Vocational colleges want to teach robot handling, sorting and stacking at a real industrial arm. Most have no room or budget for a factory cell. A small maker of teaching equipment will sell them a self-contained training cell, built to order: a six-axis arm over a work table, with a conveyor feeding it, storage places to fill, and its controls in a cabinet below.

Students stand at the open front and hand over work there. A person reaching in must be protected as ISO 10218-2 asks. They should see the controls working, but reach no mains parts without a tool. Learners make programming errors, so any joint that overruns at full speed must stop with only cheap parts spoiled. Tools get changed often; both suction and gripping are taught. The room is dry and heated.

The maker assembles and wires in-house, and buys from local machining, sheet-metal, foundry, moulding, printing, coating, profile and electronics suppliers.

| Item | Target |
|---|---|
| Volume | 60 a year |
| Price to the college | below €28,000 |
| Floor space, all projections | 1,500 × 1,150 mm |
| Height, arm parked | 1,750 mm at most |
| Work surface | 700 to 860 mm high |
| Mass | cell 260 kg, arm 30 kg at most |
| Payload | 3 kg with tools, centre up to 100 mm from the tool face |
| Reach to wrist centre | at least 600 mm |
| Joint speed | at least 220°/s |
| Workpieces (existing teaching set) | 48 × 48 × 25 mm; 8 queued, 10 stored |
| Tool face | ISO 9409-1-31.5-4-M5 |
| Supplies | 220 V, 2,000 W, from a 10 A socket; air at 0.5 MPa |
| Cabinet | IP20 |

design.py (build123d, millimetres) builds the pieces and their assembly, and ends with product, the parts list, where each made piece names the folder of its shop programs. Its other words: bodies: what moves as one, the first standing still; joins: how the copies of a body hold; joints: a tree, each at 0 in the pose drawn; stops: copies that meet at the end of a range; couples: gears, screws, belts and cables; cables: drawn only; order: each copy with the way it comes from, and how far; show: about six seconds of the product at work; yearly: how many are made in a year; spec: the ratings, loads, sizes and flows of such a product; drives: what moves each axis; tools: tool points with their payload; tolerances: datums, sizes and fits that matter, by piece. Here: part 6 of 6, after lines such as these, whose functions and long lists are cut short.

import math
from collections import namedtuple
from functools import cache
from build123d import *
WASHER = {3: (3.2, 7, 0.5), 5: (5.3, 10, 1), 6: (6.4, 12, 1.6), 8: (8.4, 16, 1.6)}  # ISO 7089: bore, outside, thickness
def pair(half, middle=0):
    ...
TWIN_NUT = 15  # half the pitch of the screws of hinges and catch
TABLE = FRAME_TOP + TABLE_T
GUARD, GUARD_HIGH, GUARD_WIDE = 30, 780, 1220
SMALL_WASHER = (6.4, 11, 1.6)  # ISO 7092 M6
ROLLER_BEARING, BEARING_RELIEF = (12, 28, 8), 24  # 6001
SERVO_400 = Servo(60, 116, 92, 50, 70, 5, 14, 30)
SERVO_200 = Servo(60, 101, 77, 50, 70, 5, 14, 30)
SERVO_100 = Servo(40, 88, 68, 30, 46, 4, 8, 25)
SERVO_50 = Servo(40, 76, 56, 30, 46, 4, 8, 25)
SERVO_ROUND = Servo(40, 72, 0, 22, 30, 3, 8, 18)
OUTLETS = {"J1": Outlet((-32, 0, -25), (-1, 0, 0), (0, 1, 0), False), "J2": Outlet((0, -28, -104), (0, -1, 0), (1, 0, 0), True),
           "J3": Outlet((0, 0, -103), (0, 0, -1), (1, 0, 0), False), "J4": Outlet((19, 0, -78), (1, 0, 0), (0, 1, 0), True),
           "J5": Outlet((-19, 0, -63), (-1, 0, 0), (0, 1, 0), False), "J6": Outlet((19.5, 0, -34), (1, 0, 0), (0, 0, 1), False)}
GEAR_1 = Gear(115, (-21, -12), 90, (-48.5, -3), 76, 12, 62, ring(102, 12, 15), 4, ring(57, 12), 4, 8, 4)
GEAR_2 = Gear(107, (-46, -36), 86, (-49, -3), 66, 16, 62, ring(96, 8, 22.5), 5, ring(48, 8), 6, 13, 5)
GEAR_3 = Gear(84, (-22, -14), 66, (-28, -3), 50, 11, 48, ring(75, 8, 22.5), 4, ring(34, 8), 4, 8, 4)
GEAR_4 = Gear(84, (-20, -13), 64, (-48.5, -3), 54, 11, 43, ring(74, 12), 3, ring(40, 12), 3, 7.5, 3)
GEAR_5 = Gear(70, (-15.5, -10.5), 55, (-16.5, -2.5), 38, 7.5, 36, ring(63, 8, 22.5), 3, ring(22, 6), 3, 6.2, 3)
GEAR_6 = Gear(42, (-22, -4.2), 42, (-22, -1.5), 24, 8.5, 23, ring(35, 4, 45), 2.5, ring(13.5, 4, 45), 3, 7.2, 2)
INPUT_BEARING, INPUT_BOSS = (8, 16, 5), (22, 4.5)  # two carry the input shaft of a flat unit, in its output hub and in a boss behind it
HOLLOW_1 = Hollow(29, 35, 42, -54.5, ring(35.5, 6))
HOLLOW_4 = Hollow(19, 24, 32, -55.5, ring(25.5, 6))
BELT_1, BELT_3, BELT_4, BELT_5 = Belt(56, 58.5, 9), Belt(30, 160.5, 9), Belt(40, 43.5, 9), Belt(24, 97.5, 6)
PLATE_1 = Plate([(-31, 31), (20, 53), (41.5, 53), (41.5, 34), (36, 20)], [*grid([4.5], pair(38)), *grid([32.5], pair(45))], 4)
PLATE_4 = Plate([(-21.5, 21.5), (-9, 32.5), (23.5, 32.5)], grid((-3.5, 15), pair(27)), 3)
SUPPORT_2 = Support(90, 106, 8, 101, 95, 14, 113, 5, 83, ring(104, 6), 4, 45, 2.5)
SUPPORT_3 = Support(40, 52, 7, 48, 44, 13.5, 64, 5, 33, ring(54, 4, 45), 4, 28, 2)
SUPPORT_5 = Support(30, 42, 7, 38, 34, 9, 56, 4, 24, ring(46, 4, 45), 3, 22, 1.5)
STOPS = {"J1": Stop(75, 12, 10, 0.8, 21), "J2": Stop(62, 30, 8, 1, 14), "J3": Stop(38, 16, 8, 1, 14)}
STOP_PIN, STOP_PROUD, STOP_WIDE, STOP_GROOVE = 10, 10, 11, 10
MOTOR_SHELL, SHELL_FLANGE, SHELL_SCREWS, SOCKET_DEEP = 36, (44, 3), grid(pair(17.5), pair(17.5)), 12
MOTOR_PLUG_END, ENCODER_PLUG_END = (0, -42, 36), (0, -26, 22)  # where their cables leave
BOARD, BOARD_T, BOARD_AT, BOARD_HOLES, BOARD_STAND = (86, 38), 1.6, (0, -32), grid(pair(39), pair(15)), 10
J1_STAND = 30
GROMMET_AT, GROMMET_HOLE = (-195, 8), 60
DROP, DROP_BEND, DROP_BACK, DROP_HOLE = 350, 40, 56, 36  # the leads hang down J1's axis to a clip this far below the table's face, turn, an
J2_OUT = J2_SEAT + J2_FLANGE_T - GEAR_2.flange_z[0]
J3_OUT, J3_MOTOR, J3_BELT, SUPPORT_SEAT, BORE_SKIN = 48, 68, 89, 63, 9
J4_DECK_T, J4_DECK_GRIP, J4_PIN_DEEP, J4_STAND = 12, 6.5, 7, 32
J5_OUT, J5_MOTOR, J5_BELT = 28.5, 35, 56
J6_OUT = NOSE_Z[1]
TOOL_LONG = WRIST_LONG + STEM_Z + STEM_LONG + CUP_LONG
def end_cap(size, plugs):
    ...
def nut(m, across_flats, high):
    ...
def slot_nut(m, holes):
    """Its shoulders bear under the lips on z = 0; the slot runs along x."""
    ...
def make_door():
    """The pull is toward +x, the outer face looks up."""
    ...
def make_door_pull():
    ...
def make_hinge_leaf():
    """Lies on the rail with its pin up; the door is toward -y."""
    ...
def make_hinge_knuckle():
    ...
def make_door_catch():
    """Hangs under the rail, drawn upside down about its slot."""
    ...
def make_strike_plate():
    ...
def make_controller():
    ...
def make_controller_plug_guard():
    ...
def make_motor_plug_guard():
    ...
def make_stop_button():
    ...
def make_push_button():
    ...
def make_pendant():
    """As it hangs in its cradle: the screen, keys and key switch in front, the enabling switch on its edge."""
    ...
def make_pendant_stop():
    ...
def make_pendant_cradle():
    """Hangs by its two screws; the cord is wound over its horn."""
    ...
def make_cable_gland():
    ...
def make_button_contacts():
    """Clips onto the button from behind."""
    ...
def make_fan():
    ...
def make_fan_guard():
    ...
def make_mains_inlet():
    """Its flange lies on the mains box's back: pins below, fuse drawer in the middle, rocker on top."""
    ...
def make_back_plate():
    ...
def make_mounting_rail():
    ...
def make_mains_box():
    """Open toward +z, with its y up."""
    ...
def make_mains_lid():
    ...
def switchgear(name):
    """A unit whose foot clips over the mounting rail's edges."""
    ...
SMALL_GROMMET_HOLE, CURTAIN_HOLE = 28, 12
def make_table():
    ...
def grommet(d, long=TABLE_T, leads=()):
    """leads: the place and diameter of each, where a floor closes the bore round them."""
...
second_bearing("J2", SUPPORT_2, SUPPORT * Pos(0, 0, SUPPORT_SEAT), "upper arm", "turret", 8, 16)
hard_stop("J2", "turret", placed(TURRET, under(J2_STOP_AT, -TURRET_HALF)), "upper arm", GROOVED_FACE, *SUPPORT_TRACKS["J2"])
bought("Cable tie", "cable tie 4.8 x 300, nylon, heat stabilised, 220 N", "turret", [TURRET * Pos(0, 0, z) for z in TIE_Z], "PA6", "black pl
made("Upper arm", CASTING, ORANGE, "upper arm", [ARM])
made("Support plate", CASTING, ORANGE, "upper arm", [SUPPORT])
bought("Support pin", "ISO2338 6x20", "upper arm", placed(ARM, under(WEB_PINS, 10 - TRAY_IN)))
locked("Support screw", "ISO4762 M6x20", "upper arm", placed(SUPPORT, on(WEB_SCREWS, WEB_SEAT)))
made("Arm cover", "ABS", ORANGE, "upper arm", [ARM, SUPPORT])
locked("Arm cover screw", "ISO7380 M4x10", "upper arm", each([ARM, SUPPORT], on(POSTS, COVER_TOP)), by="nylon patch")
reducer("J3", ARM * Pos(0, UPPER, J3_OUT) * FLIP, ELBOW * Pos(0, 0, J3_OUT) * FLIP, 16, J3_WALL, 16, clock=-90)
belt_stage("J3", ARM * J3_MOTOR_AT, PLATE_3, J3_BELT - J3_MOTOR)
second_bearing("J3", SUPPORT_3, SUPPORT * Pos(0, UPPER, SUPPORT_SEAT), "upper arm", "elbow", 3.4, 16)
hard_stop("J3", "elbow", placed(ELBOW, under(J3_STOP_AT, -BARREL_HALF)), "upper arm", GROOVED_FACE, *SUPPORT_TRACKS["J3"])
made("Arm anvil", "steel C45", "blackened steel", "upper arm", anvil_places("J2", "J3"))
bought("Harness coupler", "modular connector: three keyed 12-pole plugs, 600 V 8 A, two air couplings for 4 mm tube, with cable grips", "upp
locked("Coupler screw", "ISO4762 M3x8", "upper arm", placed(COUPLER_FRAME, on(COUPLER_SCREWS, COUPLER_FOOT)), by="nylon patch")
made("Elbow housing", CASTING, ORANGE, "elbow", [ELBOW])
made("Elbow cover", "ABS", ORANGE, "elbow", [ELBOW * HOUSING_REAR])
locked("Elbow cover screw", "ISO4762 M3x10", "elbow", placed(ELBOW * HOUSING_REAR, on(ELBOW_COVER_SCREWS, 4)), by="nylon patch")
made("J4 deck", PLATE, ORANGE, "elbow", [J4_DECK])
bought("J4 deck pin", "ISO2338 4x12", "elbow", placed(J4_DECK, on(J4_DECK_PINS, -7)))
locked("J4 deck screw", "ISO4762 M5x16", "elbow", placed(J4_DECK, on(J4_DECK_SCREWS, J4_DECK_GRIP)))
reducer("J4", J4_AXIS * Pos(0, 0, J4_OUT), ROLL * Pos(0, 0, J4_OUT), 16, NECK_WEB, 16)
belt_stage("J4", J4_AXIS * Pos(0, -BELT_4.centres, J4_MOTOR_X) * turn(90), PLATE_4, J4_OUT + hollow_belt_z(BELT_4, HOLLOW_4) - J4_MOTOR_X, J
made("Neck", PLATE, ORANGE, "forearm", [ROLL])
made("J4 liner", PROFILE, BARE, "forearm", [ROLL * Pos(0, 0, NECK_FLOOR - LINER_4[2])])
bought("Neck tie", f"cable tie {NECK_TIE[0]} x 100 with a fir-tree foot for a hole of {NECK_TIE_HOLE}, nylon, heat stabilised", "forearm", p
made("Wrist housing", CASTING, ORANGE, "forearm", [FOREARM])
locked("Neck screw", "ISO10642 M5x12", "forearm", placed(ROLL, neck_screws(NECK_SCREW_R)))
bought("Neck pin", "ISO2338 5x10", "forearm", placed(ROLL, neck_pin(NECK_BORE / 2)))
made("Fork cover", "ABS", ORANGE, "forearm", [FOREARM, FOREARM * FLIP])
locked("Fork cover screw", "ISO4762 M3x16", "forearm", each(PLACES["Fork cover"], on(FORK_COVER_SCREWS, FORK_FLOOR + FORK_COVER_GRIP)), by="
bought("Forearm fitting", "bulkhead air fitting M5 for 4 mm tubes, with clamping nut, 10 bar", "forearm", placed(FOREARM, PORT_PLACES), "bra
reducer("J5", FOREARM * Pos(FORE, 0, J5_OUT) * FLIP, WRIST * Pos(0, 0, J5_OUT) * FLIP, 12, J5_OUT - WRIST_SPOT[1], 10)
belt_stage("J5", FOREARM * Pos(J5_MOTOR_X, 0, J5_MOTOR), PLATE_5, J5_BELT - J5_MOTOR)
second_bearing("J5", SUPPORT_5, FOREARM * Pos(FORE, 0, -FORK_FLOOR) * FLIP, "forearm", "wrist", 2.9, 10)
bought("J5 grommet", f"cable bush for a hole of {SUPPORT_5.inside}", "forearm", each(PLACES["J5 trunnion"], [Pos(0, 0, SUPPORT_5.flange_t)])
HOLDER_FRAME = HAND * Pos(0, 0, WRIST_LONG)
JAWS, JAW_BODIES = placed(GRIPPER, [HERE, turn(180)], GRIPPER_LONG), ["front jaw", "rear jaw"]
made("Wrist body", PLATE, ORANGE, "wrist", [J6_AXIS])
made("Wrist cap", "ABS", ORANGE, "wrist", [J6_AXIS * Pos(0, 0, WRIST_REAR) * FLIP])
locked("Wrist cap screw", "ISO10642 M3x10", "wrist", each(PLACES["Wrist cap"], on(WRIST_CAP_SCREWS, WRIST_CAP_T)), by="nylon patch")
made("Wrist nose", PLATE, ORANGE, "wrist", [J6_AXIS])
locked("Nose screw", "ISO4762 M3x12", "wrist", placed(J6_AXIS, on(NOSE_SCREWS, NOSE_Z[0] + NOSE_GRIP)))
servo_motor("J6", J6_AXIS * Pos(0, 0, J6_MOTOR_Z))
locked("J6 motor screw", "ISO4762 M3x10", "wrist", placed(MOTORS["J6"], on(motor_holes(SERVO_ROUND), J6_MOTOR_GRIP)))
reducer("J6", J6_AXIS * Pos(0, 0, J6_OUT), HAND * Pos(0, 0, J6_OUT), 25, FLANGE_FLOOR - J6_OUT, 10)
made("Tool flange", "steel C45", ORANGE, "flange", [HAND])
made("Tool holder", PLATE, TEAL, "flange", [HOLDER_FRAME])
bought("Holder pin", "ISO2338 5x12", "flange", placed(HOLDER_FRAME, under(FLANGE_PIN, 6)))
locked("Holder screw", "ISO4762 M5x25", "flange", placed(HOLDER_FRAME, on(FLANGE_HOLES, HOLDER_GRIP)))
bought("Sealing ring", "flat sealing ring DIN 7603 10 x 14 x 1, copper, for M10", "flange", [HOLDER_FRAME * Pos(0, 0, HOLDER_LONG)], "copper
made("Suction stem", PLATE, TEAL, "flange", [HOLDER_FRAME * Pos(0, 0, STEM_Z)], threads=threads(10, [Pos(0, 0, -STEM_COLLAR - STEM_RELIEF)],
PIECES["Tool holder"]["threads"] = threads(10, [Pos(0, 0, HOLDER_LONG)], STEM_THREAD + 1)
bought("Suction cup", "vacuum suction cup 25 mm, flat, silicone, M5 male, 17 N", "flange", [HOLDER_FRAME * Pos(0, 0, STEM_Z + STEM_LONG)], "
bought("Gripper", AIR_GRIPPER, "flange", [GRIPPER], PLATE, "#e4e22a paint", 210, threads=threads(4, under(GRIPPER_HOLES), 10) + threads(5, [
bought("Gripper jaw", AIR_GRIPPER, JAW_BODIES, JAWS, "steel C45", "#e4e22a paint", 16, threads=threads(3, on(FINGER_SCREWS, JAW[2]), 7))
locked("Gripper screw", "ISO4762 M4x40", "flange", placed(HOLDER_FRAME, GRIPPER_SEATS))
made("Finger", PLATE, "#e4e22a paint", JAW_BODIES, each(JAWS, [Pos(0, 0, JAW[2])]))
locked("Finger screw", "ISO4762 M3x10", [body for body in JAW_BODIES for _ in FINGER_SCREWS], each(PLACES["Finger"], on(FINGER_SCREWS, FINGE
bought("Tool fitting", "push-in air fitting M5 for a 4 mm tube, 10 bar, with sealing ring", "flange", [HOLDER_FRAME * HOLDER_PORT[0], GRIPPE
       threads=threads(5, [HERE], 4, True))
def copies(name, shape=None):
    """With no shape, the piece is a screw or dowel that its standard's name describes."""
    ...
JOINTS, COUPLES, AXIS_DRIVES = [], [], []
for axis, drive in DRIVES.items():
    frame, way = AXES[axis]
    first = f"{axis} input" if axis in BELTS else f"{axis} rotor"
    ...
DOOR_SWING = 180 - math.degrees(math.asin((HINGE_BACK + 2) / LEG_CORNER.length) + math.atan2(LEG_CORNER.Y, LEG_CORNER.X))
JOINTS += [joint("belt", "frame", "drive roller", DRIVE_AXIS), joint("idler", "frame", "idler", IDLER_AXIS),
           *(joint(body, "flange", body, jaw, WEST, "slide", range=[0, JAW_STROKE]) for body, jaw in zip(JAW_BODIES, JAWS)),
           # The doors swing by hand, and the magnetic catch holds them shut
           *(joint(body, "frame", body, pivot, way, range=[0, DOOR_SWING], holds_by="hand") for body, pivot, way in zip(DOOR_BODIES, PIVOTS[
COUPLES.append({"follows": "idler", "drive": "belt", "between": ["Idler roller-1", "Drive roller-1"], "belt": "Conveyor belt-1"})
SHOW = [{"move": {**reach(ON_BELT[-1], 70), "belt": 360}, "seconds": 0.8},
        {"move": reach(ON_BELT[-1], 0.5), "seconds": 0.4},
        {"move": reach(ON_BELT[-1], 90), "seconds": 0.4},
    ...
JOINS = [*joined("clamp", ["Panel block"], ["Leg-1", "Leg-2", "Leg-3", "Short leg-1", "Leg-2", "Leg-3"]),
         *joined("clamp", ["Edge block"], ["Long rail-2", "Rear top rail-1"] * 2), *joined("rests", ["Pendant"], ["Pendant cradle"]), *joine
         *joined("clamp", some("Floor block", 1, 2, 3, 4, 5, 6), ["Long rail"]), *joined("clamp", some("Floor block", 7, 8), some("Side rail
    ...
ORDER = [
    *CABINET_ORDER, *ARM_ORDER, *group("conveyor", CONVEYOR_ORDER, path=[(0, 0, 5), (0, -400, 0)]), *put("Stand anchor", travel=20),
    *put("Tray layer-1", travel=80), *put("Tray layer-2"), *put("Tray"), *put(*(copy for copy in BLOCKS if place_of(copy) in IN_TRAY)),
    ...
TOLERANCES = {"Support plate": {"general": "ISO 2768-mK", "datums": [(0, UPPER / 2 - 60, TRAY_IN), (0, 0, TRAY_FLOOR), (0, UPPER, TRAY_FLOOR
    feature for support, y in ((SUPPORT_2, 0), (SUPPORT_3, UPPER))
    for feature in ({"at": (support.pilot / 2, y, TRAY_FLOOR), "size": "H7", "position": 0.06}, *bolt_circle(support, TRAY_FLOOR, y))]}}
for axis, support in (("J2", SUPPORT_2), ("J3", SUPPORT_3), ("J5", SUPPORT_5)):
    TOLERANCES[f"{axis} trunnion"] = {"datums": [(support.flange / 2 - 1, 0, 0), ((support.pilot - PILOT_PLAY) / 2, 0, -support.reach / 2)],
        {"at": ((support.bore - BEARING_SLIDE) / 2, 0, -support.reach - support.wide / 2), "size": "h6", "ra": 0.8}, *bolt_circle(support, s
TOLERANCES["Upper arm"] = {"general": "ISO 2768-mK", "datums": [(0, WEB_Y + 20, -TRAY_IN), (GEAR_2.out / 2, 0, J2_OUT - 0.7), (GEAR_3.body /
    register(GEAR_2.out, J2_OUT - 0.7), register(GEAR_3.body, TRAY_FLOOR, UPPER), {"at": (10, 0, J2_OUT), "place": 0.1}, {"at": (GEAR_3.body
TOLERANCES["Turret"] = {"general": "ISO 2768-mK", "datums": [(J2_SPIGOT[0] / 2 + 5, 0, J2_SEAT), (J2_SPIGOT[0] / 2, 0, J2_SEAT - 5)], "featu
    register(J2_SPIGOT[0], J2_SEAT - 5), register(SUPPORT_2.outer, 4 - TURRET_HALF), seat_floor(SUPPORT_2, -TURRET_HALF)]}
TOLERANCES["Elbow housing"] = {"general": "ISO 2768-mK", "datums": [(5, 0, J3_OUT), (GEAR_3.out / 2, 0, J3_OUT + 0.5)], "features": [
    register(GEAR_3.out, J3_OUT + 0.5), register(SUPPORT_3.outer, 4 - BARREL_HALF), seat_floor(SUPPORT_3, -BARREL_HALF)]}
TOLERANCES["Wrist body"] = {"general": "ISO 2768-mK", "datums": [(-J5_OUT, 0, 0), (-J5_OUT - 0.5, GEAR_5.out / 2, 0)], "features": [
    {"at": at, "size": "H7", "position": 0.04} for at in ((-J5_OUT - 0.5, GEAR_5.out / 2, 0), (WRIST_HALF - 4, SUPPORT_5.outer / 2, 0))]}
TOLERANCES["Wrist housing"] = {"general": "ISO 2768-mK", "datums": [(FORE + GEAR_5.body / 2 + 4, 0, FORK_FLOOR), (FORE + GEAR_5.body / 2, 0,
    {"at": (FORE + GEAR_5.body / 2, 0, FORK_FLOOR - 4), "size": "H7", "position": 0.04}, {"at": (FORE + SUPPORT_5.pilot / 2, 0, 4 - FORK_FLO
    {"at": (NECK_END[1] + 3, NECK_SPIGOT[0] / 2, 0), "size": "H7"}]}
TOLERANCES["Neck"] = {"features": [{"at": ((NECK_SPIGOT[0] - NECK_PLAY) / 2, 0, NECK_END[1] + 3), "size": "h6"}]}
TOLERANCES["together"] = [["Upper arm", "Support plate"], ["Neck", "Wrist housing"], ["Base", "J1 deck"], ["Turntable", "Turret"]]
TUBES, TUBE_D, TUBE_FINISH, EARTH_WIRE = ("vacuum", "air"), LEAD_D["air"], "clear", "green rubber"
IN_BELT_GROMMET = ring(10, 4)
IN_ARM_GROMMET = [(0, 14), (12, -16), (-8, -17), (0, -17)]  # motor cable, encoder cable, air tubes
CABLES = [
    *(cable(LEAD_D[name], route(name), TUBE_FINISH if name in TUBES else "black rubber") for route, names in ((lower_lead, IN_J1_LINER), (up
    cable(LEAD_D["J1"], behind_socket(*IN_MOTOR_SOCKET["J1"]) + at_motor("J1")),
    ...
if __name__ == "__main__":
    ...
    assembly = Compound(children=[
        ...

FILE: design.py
        *copies("Panel washer", washer(*WASHER[5])),  # Panel washer
        *copies("Panel screw"),  # Panel screw
        *copies("Floor washer", washer(*WASHER[5])),  # Floor washer
        *copies("Floor screw"),  # Floor screw
        *copies("Controller", make_controller()),  # Controller
        *copies("Controller washer", washer(*WASHER[6])),  # Controller washer
        *copies("Controller screw"),  # Controller screw
        *copies("Controller plug guard", make_controller_plug_guard()),  # Controller plug guard
        *copies("Controller guard screw"),  # Controller guard screw
        *copies("Stop button", make_stop_button()),  # Stop button
        *copies("Stop button nut", nut(22, 27, 6)),  # Stop button nut
        *copies("Stop contacts", make_button_contacts()),  # Stop contacts
        *copies("Start button", make_push_button()),  # Start button
        *copies("Start button nut", nut(22, 27, 6)),  # Start button nut
        *copies("Start contacts", make_button_contacts()),  # Start contacts
        *copies("Reset button", make_push_button()),  # Reset button
        *copies("Reset button nut", nut(22, 27, 6)),  # Reset button nut
        *copies("Reset contacts", make_button_contacts()),  # Reset contacts
        *copies("Pendant cradle", make_pendant_cradle()),  # Pendant cradle
        *copies("Cradle screw"),  # Cradle screw
        *copies("Pendant", make_pendant()),  # Pendant
        *copies("Pendant stop", make_pendant_stop()),  # Pendant stop
        *copies("Fan", make_fan()),  # Fan
        *copies("Fan screw, nylon patch"),  # Fan screw, nylon patch
        *copies("Fan nut", nut(4, 7, 3.2)),  # Fan nut
        *copies("Fan guard", make_fan_guard()),  # Fan guard
        *copies("Mains box", make_mains_box()),  # Mains box
        *copies("Mains box lid", make_mains_lid()),  # Mains box lid
        *copies("Mains box screw"),  # Mains box screw
        *copies("Lid screw"),  # Lid screw
        *copies("Cable gland", make_cable_gland()),  # Cable gland
        *copies("Gland nut", nut(16, 22, 5)),  # Gland nut
        *copies("Mains inlet", make_mains_inlet()),  # Mains inlet
        *copies("Inlet screw"),  # Inlet screw
        *copies("Inlet washer", washer(*WASHER[3])),  # Inlet washer
        *copies("Inlet nut", nut(3, 5.5, 2.4)),  # Inlet nut
        *copies("Air inlet", make_bulkhead()),  # Air inlet
        *copies("Air inlet nut", nut(12, 18, 6)),  # Air inlet nut
        *copies("Back plate", make_back_plate()),  # Back plate
        *copies("Back plate screw"),  # Back plate screw
        *copies("Earth stud"),  # Earth stud
        *copies("Earth lock washer", washer(*WASHER[5])),  # Earth lock washer
        *copies("Earth lug", earth_lug(5)),  # Earth lug
        *copies("Earth nut", nut(5, 8, 4.7)),  # Earth nut
        *copies("Frame earth lock washer", washer(*WASHER[8])),  # Frame earth lock washer
        *copies("Frame earth lug", earth_lug(8)),  # Frame earth lug
        *copies("Frame earth screw"),  # Frame earth screw
        *copies("Table earth lock washer", washer(*WASHER[5])),  # Table earth lock washer
        *copies("Table earth lug", earth_lug(5)),  # Table earth lug
        *copies("Table earth screw"),  # Table earth screw
        *copies("Mounting rail", make_mounting_rail()),  # Mounting rail
        *copies("Mounting rail screw"),  # Mounting rail screw
        *copies("Mounting rail nut", nut(4, 7, 3.2)),  # Mounting rail nut
        *copies("Circuit breaker", switchgear("Circuit breaker")),  # Circuit breaker
        *copies("Power supply", switchgear("Power supply")),  # Power supply
        *copies("Safety relay", switchgear("Safety relay")),  # Safety relay
        *copies("Logic controller", switchgear("Logic controller")),  # Logic controller
        *copies("Valve block", switchgear("Valve block")),  # Valve block
        *copies("Filter regulator", switchgear("Filter regulator")),  # Filter regulator
        *copies("Door", make_door()),  # Door
        *copies("Door pull", make_door_pull()),  # Door pull
        *copies("Hinge leaf", make_hinge_leaf()),  # Hinge leaf
        *copies("Hinge knuckle", make_hinge_knuckle()),  # Hinge knuckle
        *copies("Hinge screw"),  # Hinge screw
        *copies("Door catch", make_door_catch()),  # Door catch
        *copies("Catch screw"),  # Catch screw
        *copies("Strike plate", make_strike_plate()),  # Strike plate
        *copies("Twin nut", slot_nut(5, pair(TWIN_NUT))),  # Twin nut
        *copies("Lead bracket", make_lead_bracket()),  # Lead bracket
        *copies("Bracket screw"),  # Bracket screw
        *copies("Lead clip", make_lead_clip()),  # Lead clip
        *copies("Clip screw"),  # Clip screw
        *copies("Clip nut, thread lock", nut(5, 8, 4.7)),  # Clip nut, thread lock
        *copies("Table", make_table()),  # Table
        *copies("Table screw"),  # Table screw
        *copies("Slot nut", slot_nut(8, [0])),  # Slot nut
        *copies("Arm grommet", grommet(GROMMET_HOLE, leads=list(zip(IN_ARM_GROMMET, (16, 6, TUBE_D, TUBE_D))))),  # Arm grommet
        *copies("Belt grommet", grommet(SMALL_GROMMET_HOLE, leads=list(zip(IN_BELT_GROMMET, (3, 3, 3, 5))))),  # Belt grommet
        *copies("Curtain grommet", grommet(CURTAIN_HOLE)),  # Curtain grommet
        *copies("Drop grommet", grommet(DROP_HOLE)),  # Drop grommet
        *copies("Side sill", make_side_sill()),  # Side sill
        *copies("Rear sill", make_rear_sill()),  # Rear sill
        *copies("Side top bar", make_side_top_bar()),  # Side top bar
        *copies("Rear top bar", make_rear_top_bar()),  # Rear top bar
        *copies("Left front post", make_left_front_post()),  # Left front post
        *copies("Right front post", make_right_front_post()),  # Right front post
        *copies("Guard post", make_guard_post()),  # Guard post
        *copies("Side corner post", make_side_corner_post()),  # Side corner post
        *copies("Rear corner post", make_rear_corner_post()),  # Rear corner post
        *copies("Post pin"),  # Post pin
        *copies("Corner screw"),  # Corner screw
        *copies("Anchor washer", washer(*SMALL_WASHER)),  # Anchor washer
        *copies("Sill screw"),  # Sill screw
        *copies("Top bar screw"),  # Top bar screw
        *copies("Guard anchor"),  # Guard anchor
        *copies("Guard cap", end_cap((GUARD, GUARD), guard_section()[1])),  # Guard cap
        *copies("Side pane", make_side_pane()),  # Side pane
        *copies("Rear pane", make_rear_pane()),  # Rear pane
        *copies("Light curtain", make_light_curtain()),  # Light curtain
        *copies("Curtain screw"),  # Curtain screw
        *copies("Conveyor stand", make_conveyor_stand()),  # Conveyor stand
        *copies("Stand screw, thread lock"),  # Stand screw, thread lock
        *copies("Stand anchor"),  # Stand anchor
        *copies("Front side plate", make_front_side_plate()),  # Front side plate
        *copies("Rear side plate", make_rear_side_plate()),  # Rear side plate
        *copies("Slider bed", make_slider_bed()),  # Slider bed
        *copies("Top guide", make_top_guide()),  # Top guide
        *copies("End cover", make_end_cover()),  # End cover
        *copies("End cover screw, thread lock"),  # End cover screw, thread lock
        *copies("Guide screw, thread lock"),  # Guide screw, thread lock
        *copies("Drive roller", make_drive_roller()),  # Drive roller
        *copies("Idler roller", make_idler_roller()),  # Idler roller
        *copies("Idler axle", make_idler_axle()),  # Idler axle
        *copies("Roller bearing inner ring", bearing_ring(*ROLLER_BEARING, inner=True)),  # Roller bearing inner ring
        *copies("Roller bearing outer ring", bearing_ring(*ROLLER_BEARING, inner=False)),  # Roller bearing outer ring
        *copies("Tension screw, thread lock"),  # Tension screw, thread lock
        *copies("Conveyor belt", make_conveyor_belt()),  # Conveyor belt
        *copies("Motor mount", make_motor_mount()),  # Motor mount
        *copies("Mount screw, thread lock"),  # Mount screw, thread lock
        *copies("Belt motor", make_gear_motor()),  # Belt motor
        *copies("Belt motor shaft", make_gear_motor_shaft()),  # Belt motor shaft
        *copies("Belt motor screw, thread lock"),  # Belt motor screw, thread lock
        *copies("Coupling", make_coupling()),  # Coupling
        *copies("Roller set screw, thread lock"),  # Roller set screw, thread lock
        *copies("Motor set screw, thread lock"),  # Motor set screw, thread lock
        *copies("Block sensor", make_sensor()),  # Block sensor
        *copies("Magazine", make_magazine()),  # Magazine
        *copies("Magazine screw"),  # Magazine screw
        *copies("Tray layer", make_tray_layer()),  # Tray layer
        *copies("Tray", make_tray()),  # Tray
        *copies("Tray pin"),  # Tray pin
        *copies("Blue block", make_block()),  # Blue block
        *copies("Green block", make_block()),  # Green block
        *copies("Red block", make_block()),  # Red block
        *copies("Base", make_base()),  # Base
        *copies("Base screw, thread lock"),  # Base screw, thread lock
        *copies("Base pin"),  # Base pin
        *copies("Connector plate", make_connector_plate()),  # Connector plate
        *copies("Connector plate screw"),  # Connector plate screw
        *copies("Motor socket", make_motor_socket()),  # Motor socket
        *copies("Motor plug", angle_plug(MOTOR_SHELL, 16, MOTOR_PLUG_END, 24)),  # Motor plug
        *copies("Socket screw"),  # Socket screw
        *copies("Motor plug guard", make_motor_plug_guard()),  # Motor plug guard
        *copies("Motor guard screw"),  # Motor guard screw
        *copies("Encoder socket", make_encoder_socket()),  # Encoder socket
        *copies("Encoder plug", angle_plug(12, 12, ENCODER_PLUG_END, 10)),  # Encoder plug
        *copies("Arm earth lock washer", washer(*WASHER[5])),  # Arm earth lock washer
        *copies("Arm earth lug", earth_lug(5)),  # Arm earth lug
        *copies("Arm earth screw"),  # Arm earth screw
        *copies("Air union", make_bulkhead()),  # Air union
        *copies("Board standoff, thread lock", standoff(3, BOARD_STAND)),  # Board standoff, thread lock
        *copies("Encoder board", make_encoder_board()),  # Encoder board
        *copies("Board screw"),  # Board screw
        *copies("Battery hatch", make_battery_hatch()),  # Battery hatch
        *copies("Hatch screw"),  # Hatch screw
        *copies("Cell clip", make_cell_clip()),  # Cell clip
        *copies("Encoder cell", make_encoder_cell()),  # Encoder cell
        *copies("J1 deck", make_j1_deck()),  # J1 deck
        *copies("J1 deck pin"),  # J1 deck pin
        *copies("J1 deck screw, thread lock"),  # J1 deck screw, thread lock
        *copies("J1 reducer housing", reducer_housing(GEAR_1, HOLLOW_1.tube)),  # J1 reducer housing
        *copies("J1 flexspline", reducer_output(GEAR_1, HOLLOW_1.tube + 0.4)),  # J1 flexspline
        *copies("J1 wave generator", hollow_input(GEAR_1, HOLLOW_1)),  # J1 wave generator
        *copies("J1 reducer screw, thread lock"),  # J1 reducer screw, thread lock
        *copies("J1 output screw, thread lock"),  # J1 output screw, thread lock
        *copies("J1 motor", servo_case(SERVO_400, OUTLETS["J1"])),  # J1 motor

        *copies("J1 rotor", servo_rotor(SERVO_400)),  # J1 rotor
        *copies("J1 motor plug", servo_plug(OUTLETS["J1"].angled)),  # J1 motor plug
        *copies("J1 motor plate", make_j1_motor_plate()),  # J1 motor plate
        *copies("J1 motor screw, thread lock"),  # J1 motor screw, thread lock
        *copies("J1 plate screw, thread lock"),  # J1 plate screw, thread lock
        *copies("J1 motor pulley", pulley(BELT_1, SERVO_400.shaft)),  # J1 motor pulley
        *copies("J1 motor pulley set screw, thread lock"),  # J1 motor pulley set screw, thread lock
        *copies("J1 belt", timing_belt(BELT_1)),  # J1 belt
        *copies("J1 standoff, thread lock", standoff(PLATE_1.m, J1_STAND)),  # J1 standoff, thread lock
        *copies("J1 pulley", hollow_pulley(BELT_1, HOLLOW_1)),  # J1 pulley
        *copies("J1 pulley screw, thread lock"),  # J1 pulley screw, thread lock
        *copies("J1 stop pin", dowel(STOP_PIN, STOPS["J1"].embed + STOP_PROUD)),  # J1 stop pin
        *copies("J1 buffer", make_j1_buffer()),  # J1 buffer
        *copies("Turntable anvil", make_turntable_anvil()),  # Turntable anvil
        *copies("Turntable", make_turntable()),  # Turntable
        *copies("J1 liner", make_j1_liner()),  # J1 liner
        *copies("Turret", make_turret()),  # Turret
        *copies("Turret pin"),  # Turret pin
        *copies("Turret screw, thread lock"),  # Turret screw, thread lock
        *copies("J2 motor flange", make_j2_motor_flange()),  # J2 motor flange
        *copies("J2 motor", servo_case(SERVO_400, OUTLETS["J2"])),  # J2 motor
        *copies("J2 rotor", servo_rotor(SERVO_400)),  # J2 rotor
        *copies("J2 motor plug", servo_plug(OUTLETS["J2"].angled)),  # J2 motor plug
        *copies("J2 motor screw, thread lock"),  # J2 motor screw, thread lock
        *copies("J2 reducer housing", reducer_housing(GEAR_2, SERVO_400.shaft + 6)),  # J2 reducer housing
        *copies("J2 flexspline", reducer_output(GEAR_2, cap_bore(SERVO_400))),  # J2 flexspline
        *copies("J2 wave generator", hub_input(GEAR_2, SERVO_400, J2_MOTOR_Z - J2_OUT)),  # J2 wave generator
        *copies("J2 reducer screw, thread lock"),  # J2 reducer screw, thread lock
        *copies("J2 output screw, thread lock"),  # J2 output screw, thread lock
        *copies("J2 hub screw, thread lock"),  # J2 hub screw, thread lock
        *copies("J2 sealing cap", sealing_cap(SERVO_400)),  # J2 sealing cap
        *copies("J2 trunnion", make_j2_trunnion()),  # J2 trunnion
        *copies("J2 trunnion screw, thread lock"),  # J2 trunnion screw, thread lock
        *copies("J2 bearing inner ring", thin_ring(SUPPORT_2, inner=True)),  # J2 bearing inner ring
        *copies("J2 bearing outer ring", thin_ring(SUPPORT_2, inner=False)),  # J2 bearing outer ring
        *copies("J2 bearing balls", caged_balls(SUPPORT_2)),  # J2 bearing balls
        *copies("J2 wave washer", wave_washer(SUPPORT_2)),  # J2 wave washer
        *copies("J2 stop pin", dowel(STOP_PIN, STOPS["J2"].embed + STOP_PROUD)),  # J2 stop pin
        *copies("J2 buffer", make_j2_buffer()),  # J2 buffer
        *copies("Cable tie", make_cable_tie()),  # Cable tie
        *copies("Upper arm", make_upper_arm()),  # Upper arm
        *copies("Support plate", make_support_plate()),  # Support plate
        *copies("Support pin"),  # Support pin
        *copies("Support screw, thread lock"),  # Support screw, thread lock
        *copies("Arm cover", make_arm_cover()),  # Arm cover
        *copies("Arm cover screw, nylon patch"),  # Arm cover screw, nylon patch
        *copies("J3 reducer housing", reducer_housing(GEAR_3, INPUT_BEARING[0], bearing=True)),  # J3 reducer housing
        *copies("J3 flexspline", reducer_output(GEAR_3, bearing=True)),  # J3 flexspline
        *copies("J3 wave generator", shaft_input(GEAR_3, BELT_3, J3_OUT - J3_BELT)),  # J3 wave generator
        *copies("J3 input bearing inner ring", bearing_ring(*INPUT_BEARING, inner=True)),  # J3 input bearing inner ring
        *copies("J3 input bearing outer ring", bearing_ring(*INPUT_BEARING, inner=False)),  # J3 input bearing outer ring
        *copies("J3 reducer screw, thread lock"),  # J3 reducer screw, thread lock
        *copies("J3 output screw, thread lock"),  # J3 output screw, thread lock
        *copies("J3 motor", servo_case(SERVO_200, OUTLETS["J3"])),  # J3 motor
        *copies("J3 rotor", servo_rotor(SERVO_200)),  # J3 rotor
        *copies("J3 motor plug", servo_plug(OUTLETS["J3"].angled)),  # J3 motor plug
        *copies("J3 motor plate", make_j3_motor_plate()),  # J3 motor plate
        *copies("J3 motor screw, thread lock"),  # J3 motor screw, thread lock
        *copies("J3 plate screw, thread lock"),  # J3 plate screw, thread lock
        *copies("J3 motor pulley", pulley(BELT_3, SERVO_200.shaft)),  # J3 motor pulley
        *copies("J3 motor pulley set screw, thread lock"),  # J3 motor pulley set screw, thread lock
        *copies("J3 belt", timing_belt(BELT_3)),  # J3 belt
        *copies("J3 pulley", pulley(BELT_3, INPUT_BEARING[0], hub=False)),  # J3 pulley
        *copies("J3 pulley set screw, thread lock"),  # J3 pulley set screw, thread lock
        *copies("J3 trunnion", make_j3_trunnion()),  # J3 trunnion
        *copies("J3 trunnion screw, thread lock"),  # J3 trunnion screw, thread lock
        *copies("J3 bearing inner ring", thin_ring(SUPPORT_3, inner=True)),  # J3 bearing inner ring
        *copies("J3 bearing outer ring", thin_ring(SUPPORT_3, inner=False)),  # J3 bearing outer ring
        *copies("J3 bearing balls", caged_balls(SUPPORT_3)),  # J3 bearing balls
        *copies("J3 wave washer", wave_washer(SUPPORT_3)),  # J3 wave washer
        *copies("J3 stop pin", dowel(STOP_PIN, STOPS["J3"].embed + STOP_PROUD)),  # J3 stop pin
        *copies("J3 buffer", make_j3_buffer()),  # J3 buffer
        *copies("Arm anvil", make_arm_anvil()),  # Arm anvil
        *copies("Harness coupler", make_harness_coupler()),  # Harness coupler
        *copies("Coupler screw, nylon patch"),  # Coupler screw, nylon patch
        *copies("Elbow housing", make_elbow_housing()),  # Elbow housing
        *copies("Elbow cover", make_elbow_cover()),  # Elbow cover
        *copies("Elbow cover screw, nylon patch"),  # Elbow cover screw, nylon patch
        *copies("J4 deck", make_j4_deck()),  # J4 deck
        *copies("J4 deck pin"),  # J4 deck pin
        *copies("J4 deck screw, thread lock"),  # J4 deck screw, thread lock
        *copies("J4 reducer housing", reducer_housing(GEAR_4, HOLLOW_4.tube)),  # J4 reducer housing
        *copies("J4 flexspline", reducer_output(GEAR_4, HOLLOW_4.tube + 0.4)),  # J4 flexspline
        *copies("J4 wave generator", hollow_input(GEAR_4, HOLLOW_4)),  # J4 wave generator
        *copies("J4 reducer screw, thread lock"),  # J4 reducer screw, thread lock
        *copies("J4 output screw, thread lock"),  # J4 output screw, thread lock
        *copies("J4 motor", servo_case(SERVO_100, OUTLETS["J4"])),  # J4 motor
        *copies("J4 rotor", servo_rotor(SERVO_100)),  # J4 rotor
        *copies("J4 motor plug", servo_plug(OUTLETS["J4"].angled)),  # J4 motor plug
        *copies("J4 motor plate", make_j4_motor_plate()),  # J4 motor plate
        *copies("J4 motor screw, thread lock"),  # J4 motor screw, thread lock
        *copies("J4 plate screw, thread lock"),  # J4 plate screw, thread lock
        *copies("J4 motor pulley", pulley(BELT_4, SERVO_100.shaft)),  # J4 motor pulley
        *copies("J4 motor pulley set screw, thread lock"),  # J4 motor pulley set screw, thread lock
        *copies("J4 belt", timing_belt(BELT_4)),  # J4 belt
        *copies("J4 standoff, thread lock", standoff(PLATE_4.m, J4_STAND)),  # J4 standoff, thread lock
        *copies("J4 pulley", hollow_pulley(BELT_4, HOLLOW_4)),  # J4 pulley
        *copies("J4 pulley screw, thread lock"),  # J4 pulley screw, thread lock
        *copies("Neck", make_neck()),  # Neck
        *copies("Neck pin"),  # Neck pin
        *copies("J4 liner", make_j4_liner()),  # J4 liner
        *copies("Neck tie", make_neck_tie()),  # Neck tie
        *copies("Wrist housing", make_wrist_housing()),  # Wrist housing
        *copies("Neck screw, thread lock"),  # Neck screw, thread lock
        *copies("Fork cover", make_fork_cover()),  # Fork cover
        *copies("Fork cover screw, nylon patch"),  # Fork cover screw, nylon patch
        *copies("Forearm fitting", make_forearm_fitting()),  # Forearm fitting
        *copies("J5 reducer housing", reducer_housing(GEAR_5, INPUT_BEARING[0], bearing=True)),  # J5 reducer housing
        *copies("J5 flexspline", reducer_output(GEAR_5, bearing=True)),  # J5 flexspline
        *copies("J5 wave generator", shaft_input(GEAR_5, BELT_5, J5_OUT - J5_BELT)),  # J5 wave generator
        *copies("J5 input bearing inner ring", bearing_ring(*INPUT_BEARING, inner=True)),  # J5 input bearing inner ring
        *copies("J5 input bearing outer ring", bearing_ring(*INPUT_BEARING, inner=False)),  # J5 input bearing outer ring
        *copies("J5 reducer screw, thread lock"),  # J5 reducer screw, thread lock
        *copies("J5 output screw, thread lock"),  # J5 output screw, thread lock
        *copies("J5 motor", servo_case(SERVO_50, OUTLETS["J5"])),  # J5 motor
        *copies("J5 rotor", servo_rotor(SERVO_50)),  # J5 rotor
        *copies("J5 motor plug", servo_plug(OUTLETS["J5"].angled)),  # J5 motor plug
        *copies("J5 motor plate", make_j5_motor_plate()),  # J5 motor plate
        *copies("J5 motor screw, thread lock"),  # J5 motor screw, thread lock
        *copies("J5 plate screw, thread lock"),  # J5 plate screw, thread lock
        *copies("J5 motor pulley", pulley(BELT_5, SERVO_50.shaft)),  # J5 motor pulley
        *copies("J5 motor pulley set screw, thread lock"),  # J5 motor pulley set screw, thread lock
        *copies("J5 belt", timing_belt(BELT_5)),  # J5 belt
        *copies("J5 pulley", pulley(BELT_5, INPUT_BEARING[0], hub=False)),  # J5 pulley
        *copies("J5 pulley set screw, thread lock"),  # J5 pulley set screw, thread lock
        *copies("J5 trunnion", make_j5_trunnion()),  # J5 trunnion
        *copies("J5 trunnion screw, thread lock"),  # J5 trunnion screw, thread lock
        *copies("J5 bearing inner ring", thin_ring(SUPPORT_5, inner=True)),  # J5 bearing inner ring
        *copies("J5 bearing outer ring", thin_ring(SUPPORT_5, inner=False)),  # J5 bearing outer ring
        *copies("J5 bearing balls", caged_balls(SUPPORT_5)),  # J5 bearing balls
        *copies("J5 wave washer", wave_washer(SUPPORT_5)),  # J5 wave washer
        *copies("J5 grommet", grommet(SUPPORT_5.inside, 2 * SUPPORT_5.flange_t)),  # J5 grommet
        *copies("Wrist body", make_wrist_body()),  # Wrist body
        *copies("Wrist cap", make_wrist_cap()),  # Wrist cap
        *copies("Wrist cap screw, nylon patch"),  # Wrist cap screw, nylon patch
        *copies("Wrist nose", make_wrist_nose()),  # Wrist nose
        *copies("Nose screw, thread lock"),  # Nose screw, thread lock
        *copies("J6 motor", servo_case(SERVO_ROUND, OUTLETS["J6"])),  # J6 motor
        *copies("J6 rotor", servo_rotor(SERVO_ROUND)),  # J6 rotor
        *copies("J6 motor plug", servo_plug(OUTLETS["J6"].angled)),  # J6 motor plug
        *copies("J6 motor screw, thread lock"),  # J6 motor screw, thread lock
        *copies("J6 reducer housing", reducer_housing(GEAR_6, SERVO_ROUND.shaft + 6)),  # J6 reducer housing
        *copies("J6 flexspline", reducer_output(GEAR_6, cap_bore(SERVO_ROUND))),  # J6 flexspline
        *copies("J6 wave generator", hub_input(GEAR_6, SERVO_ROUND, J6_MOTOR_Z - J6_OUT)),  # J6 wave generator
        *copies("J6 reducer screw, thread lock"),  # J6 reducer screw, thread lock
        *copies("J6 output screw, thread lock"),  # J6 output screw, thread lock
        *copies("J6 hub screw, thread lock"),  # J6 hub screw, thread lock
        *copies("J6 sealing cap", sealing_cap(SERVO_ROUND)),  # J6 sealing cap
        *copies("Tool flange", make_tool_flange()),  # Tool flange
        *copies("Tool holder", make_tool_holder()),  # Tool holder
        *copies("Holder pin"),  # Holder pin
        *copies("Holder screw, thread lock"),  # Holder screw, thread lock
        *copies("Sealing ring", make_sealing_ring()),  # Sealing ring
        *copies("Suction stem", make_suction_stem()),  # Suction stem
        *copies("Suction cup", make_suction_cup()),  # Suction cup
        *copies("Gripper", make_gripper_body()),  # Gripper
        *copies("Gripper jaw", make_gripper_jaw()),  # Gripper jaw
        *copies("Gripper screw, thread lock"),  # Gripper screw, thread lock
        *copies("Finger", make_finger()),  # Finger
        *copies("Finger screw, thread lock"),  # Finger screw, thread lock
        *copies("Tool fitting", make_tool_fitting()),  # Tool fitting
    ])

product = {
    "name": "Six-axis robot arm training cell",
    "yearly": 60,
    "pieces": PIECES,
    "bodies": BODIES,
    "joins": JOINS,
    "joints": JOINTS,
    "couples": COUPLES,
    "stops": [{"joint": body, "at": DOOR_SWING, "between": [f"Door-{k + 1}", leg]} for k, (body, leg) in enumerate(zip(DOOR_BODIES, ("Short leg-1", "Leg-1")))],
    "drives": [*AXIS_DRIVES, {"joint": "belt", "by": ["Belt motor-1", "Belt motor shaft-1"], "rated": 5, "peak": 10, "speed": 360},
               # One cylinder moves both jaws together, by a wedge inside the gripper
               *({"joint": body, "by": ["Gripper-1", f"Gripper jaw-{k + 1}"], "rated": 40, "peak": 48, "speed": 100} for k, body in enumerate(JAW_BODIES))],
    # Their common centre may lie up to 100 mm from the flange, which asks 5.2 N m of J5.
    "tools": [{"on": "Tool flange-1", "at": tuple(HOLDER_FRAME.position), "payload_kg": 3}],
    "tolerances": TOLERANCES,
    "order": ORDER,
    "show": SHOW,
    "cables": CABLES,
    "spec": {"size": [None, None, TABLE + GUARD_HIGH], "grams": 230000, "volts": 220, "watts": 2000, "ip": 20,
             # The way to the cup is at 0.6 bar below the room's air; the gripper's air runs in hoses only, and is not listed
             "flows": [{"of": "air", "bar": 0.6, "in": tuple((HOLDER_FRAME * HOLDER_PORT[0] * Pos(0, 0, -6)).position), "out": tuple((HAND * Pos(0, 0, TOOL_LONG - 5)).position), "bore": 2}]},
}
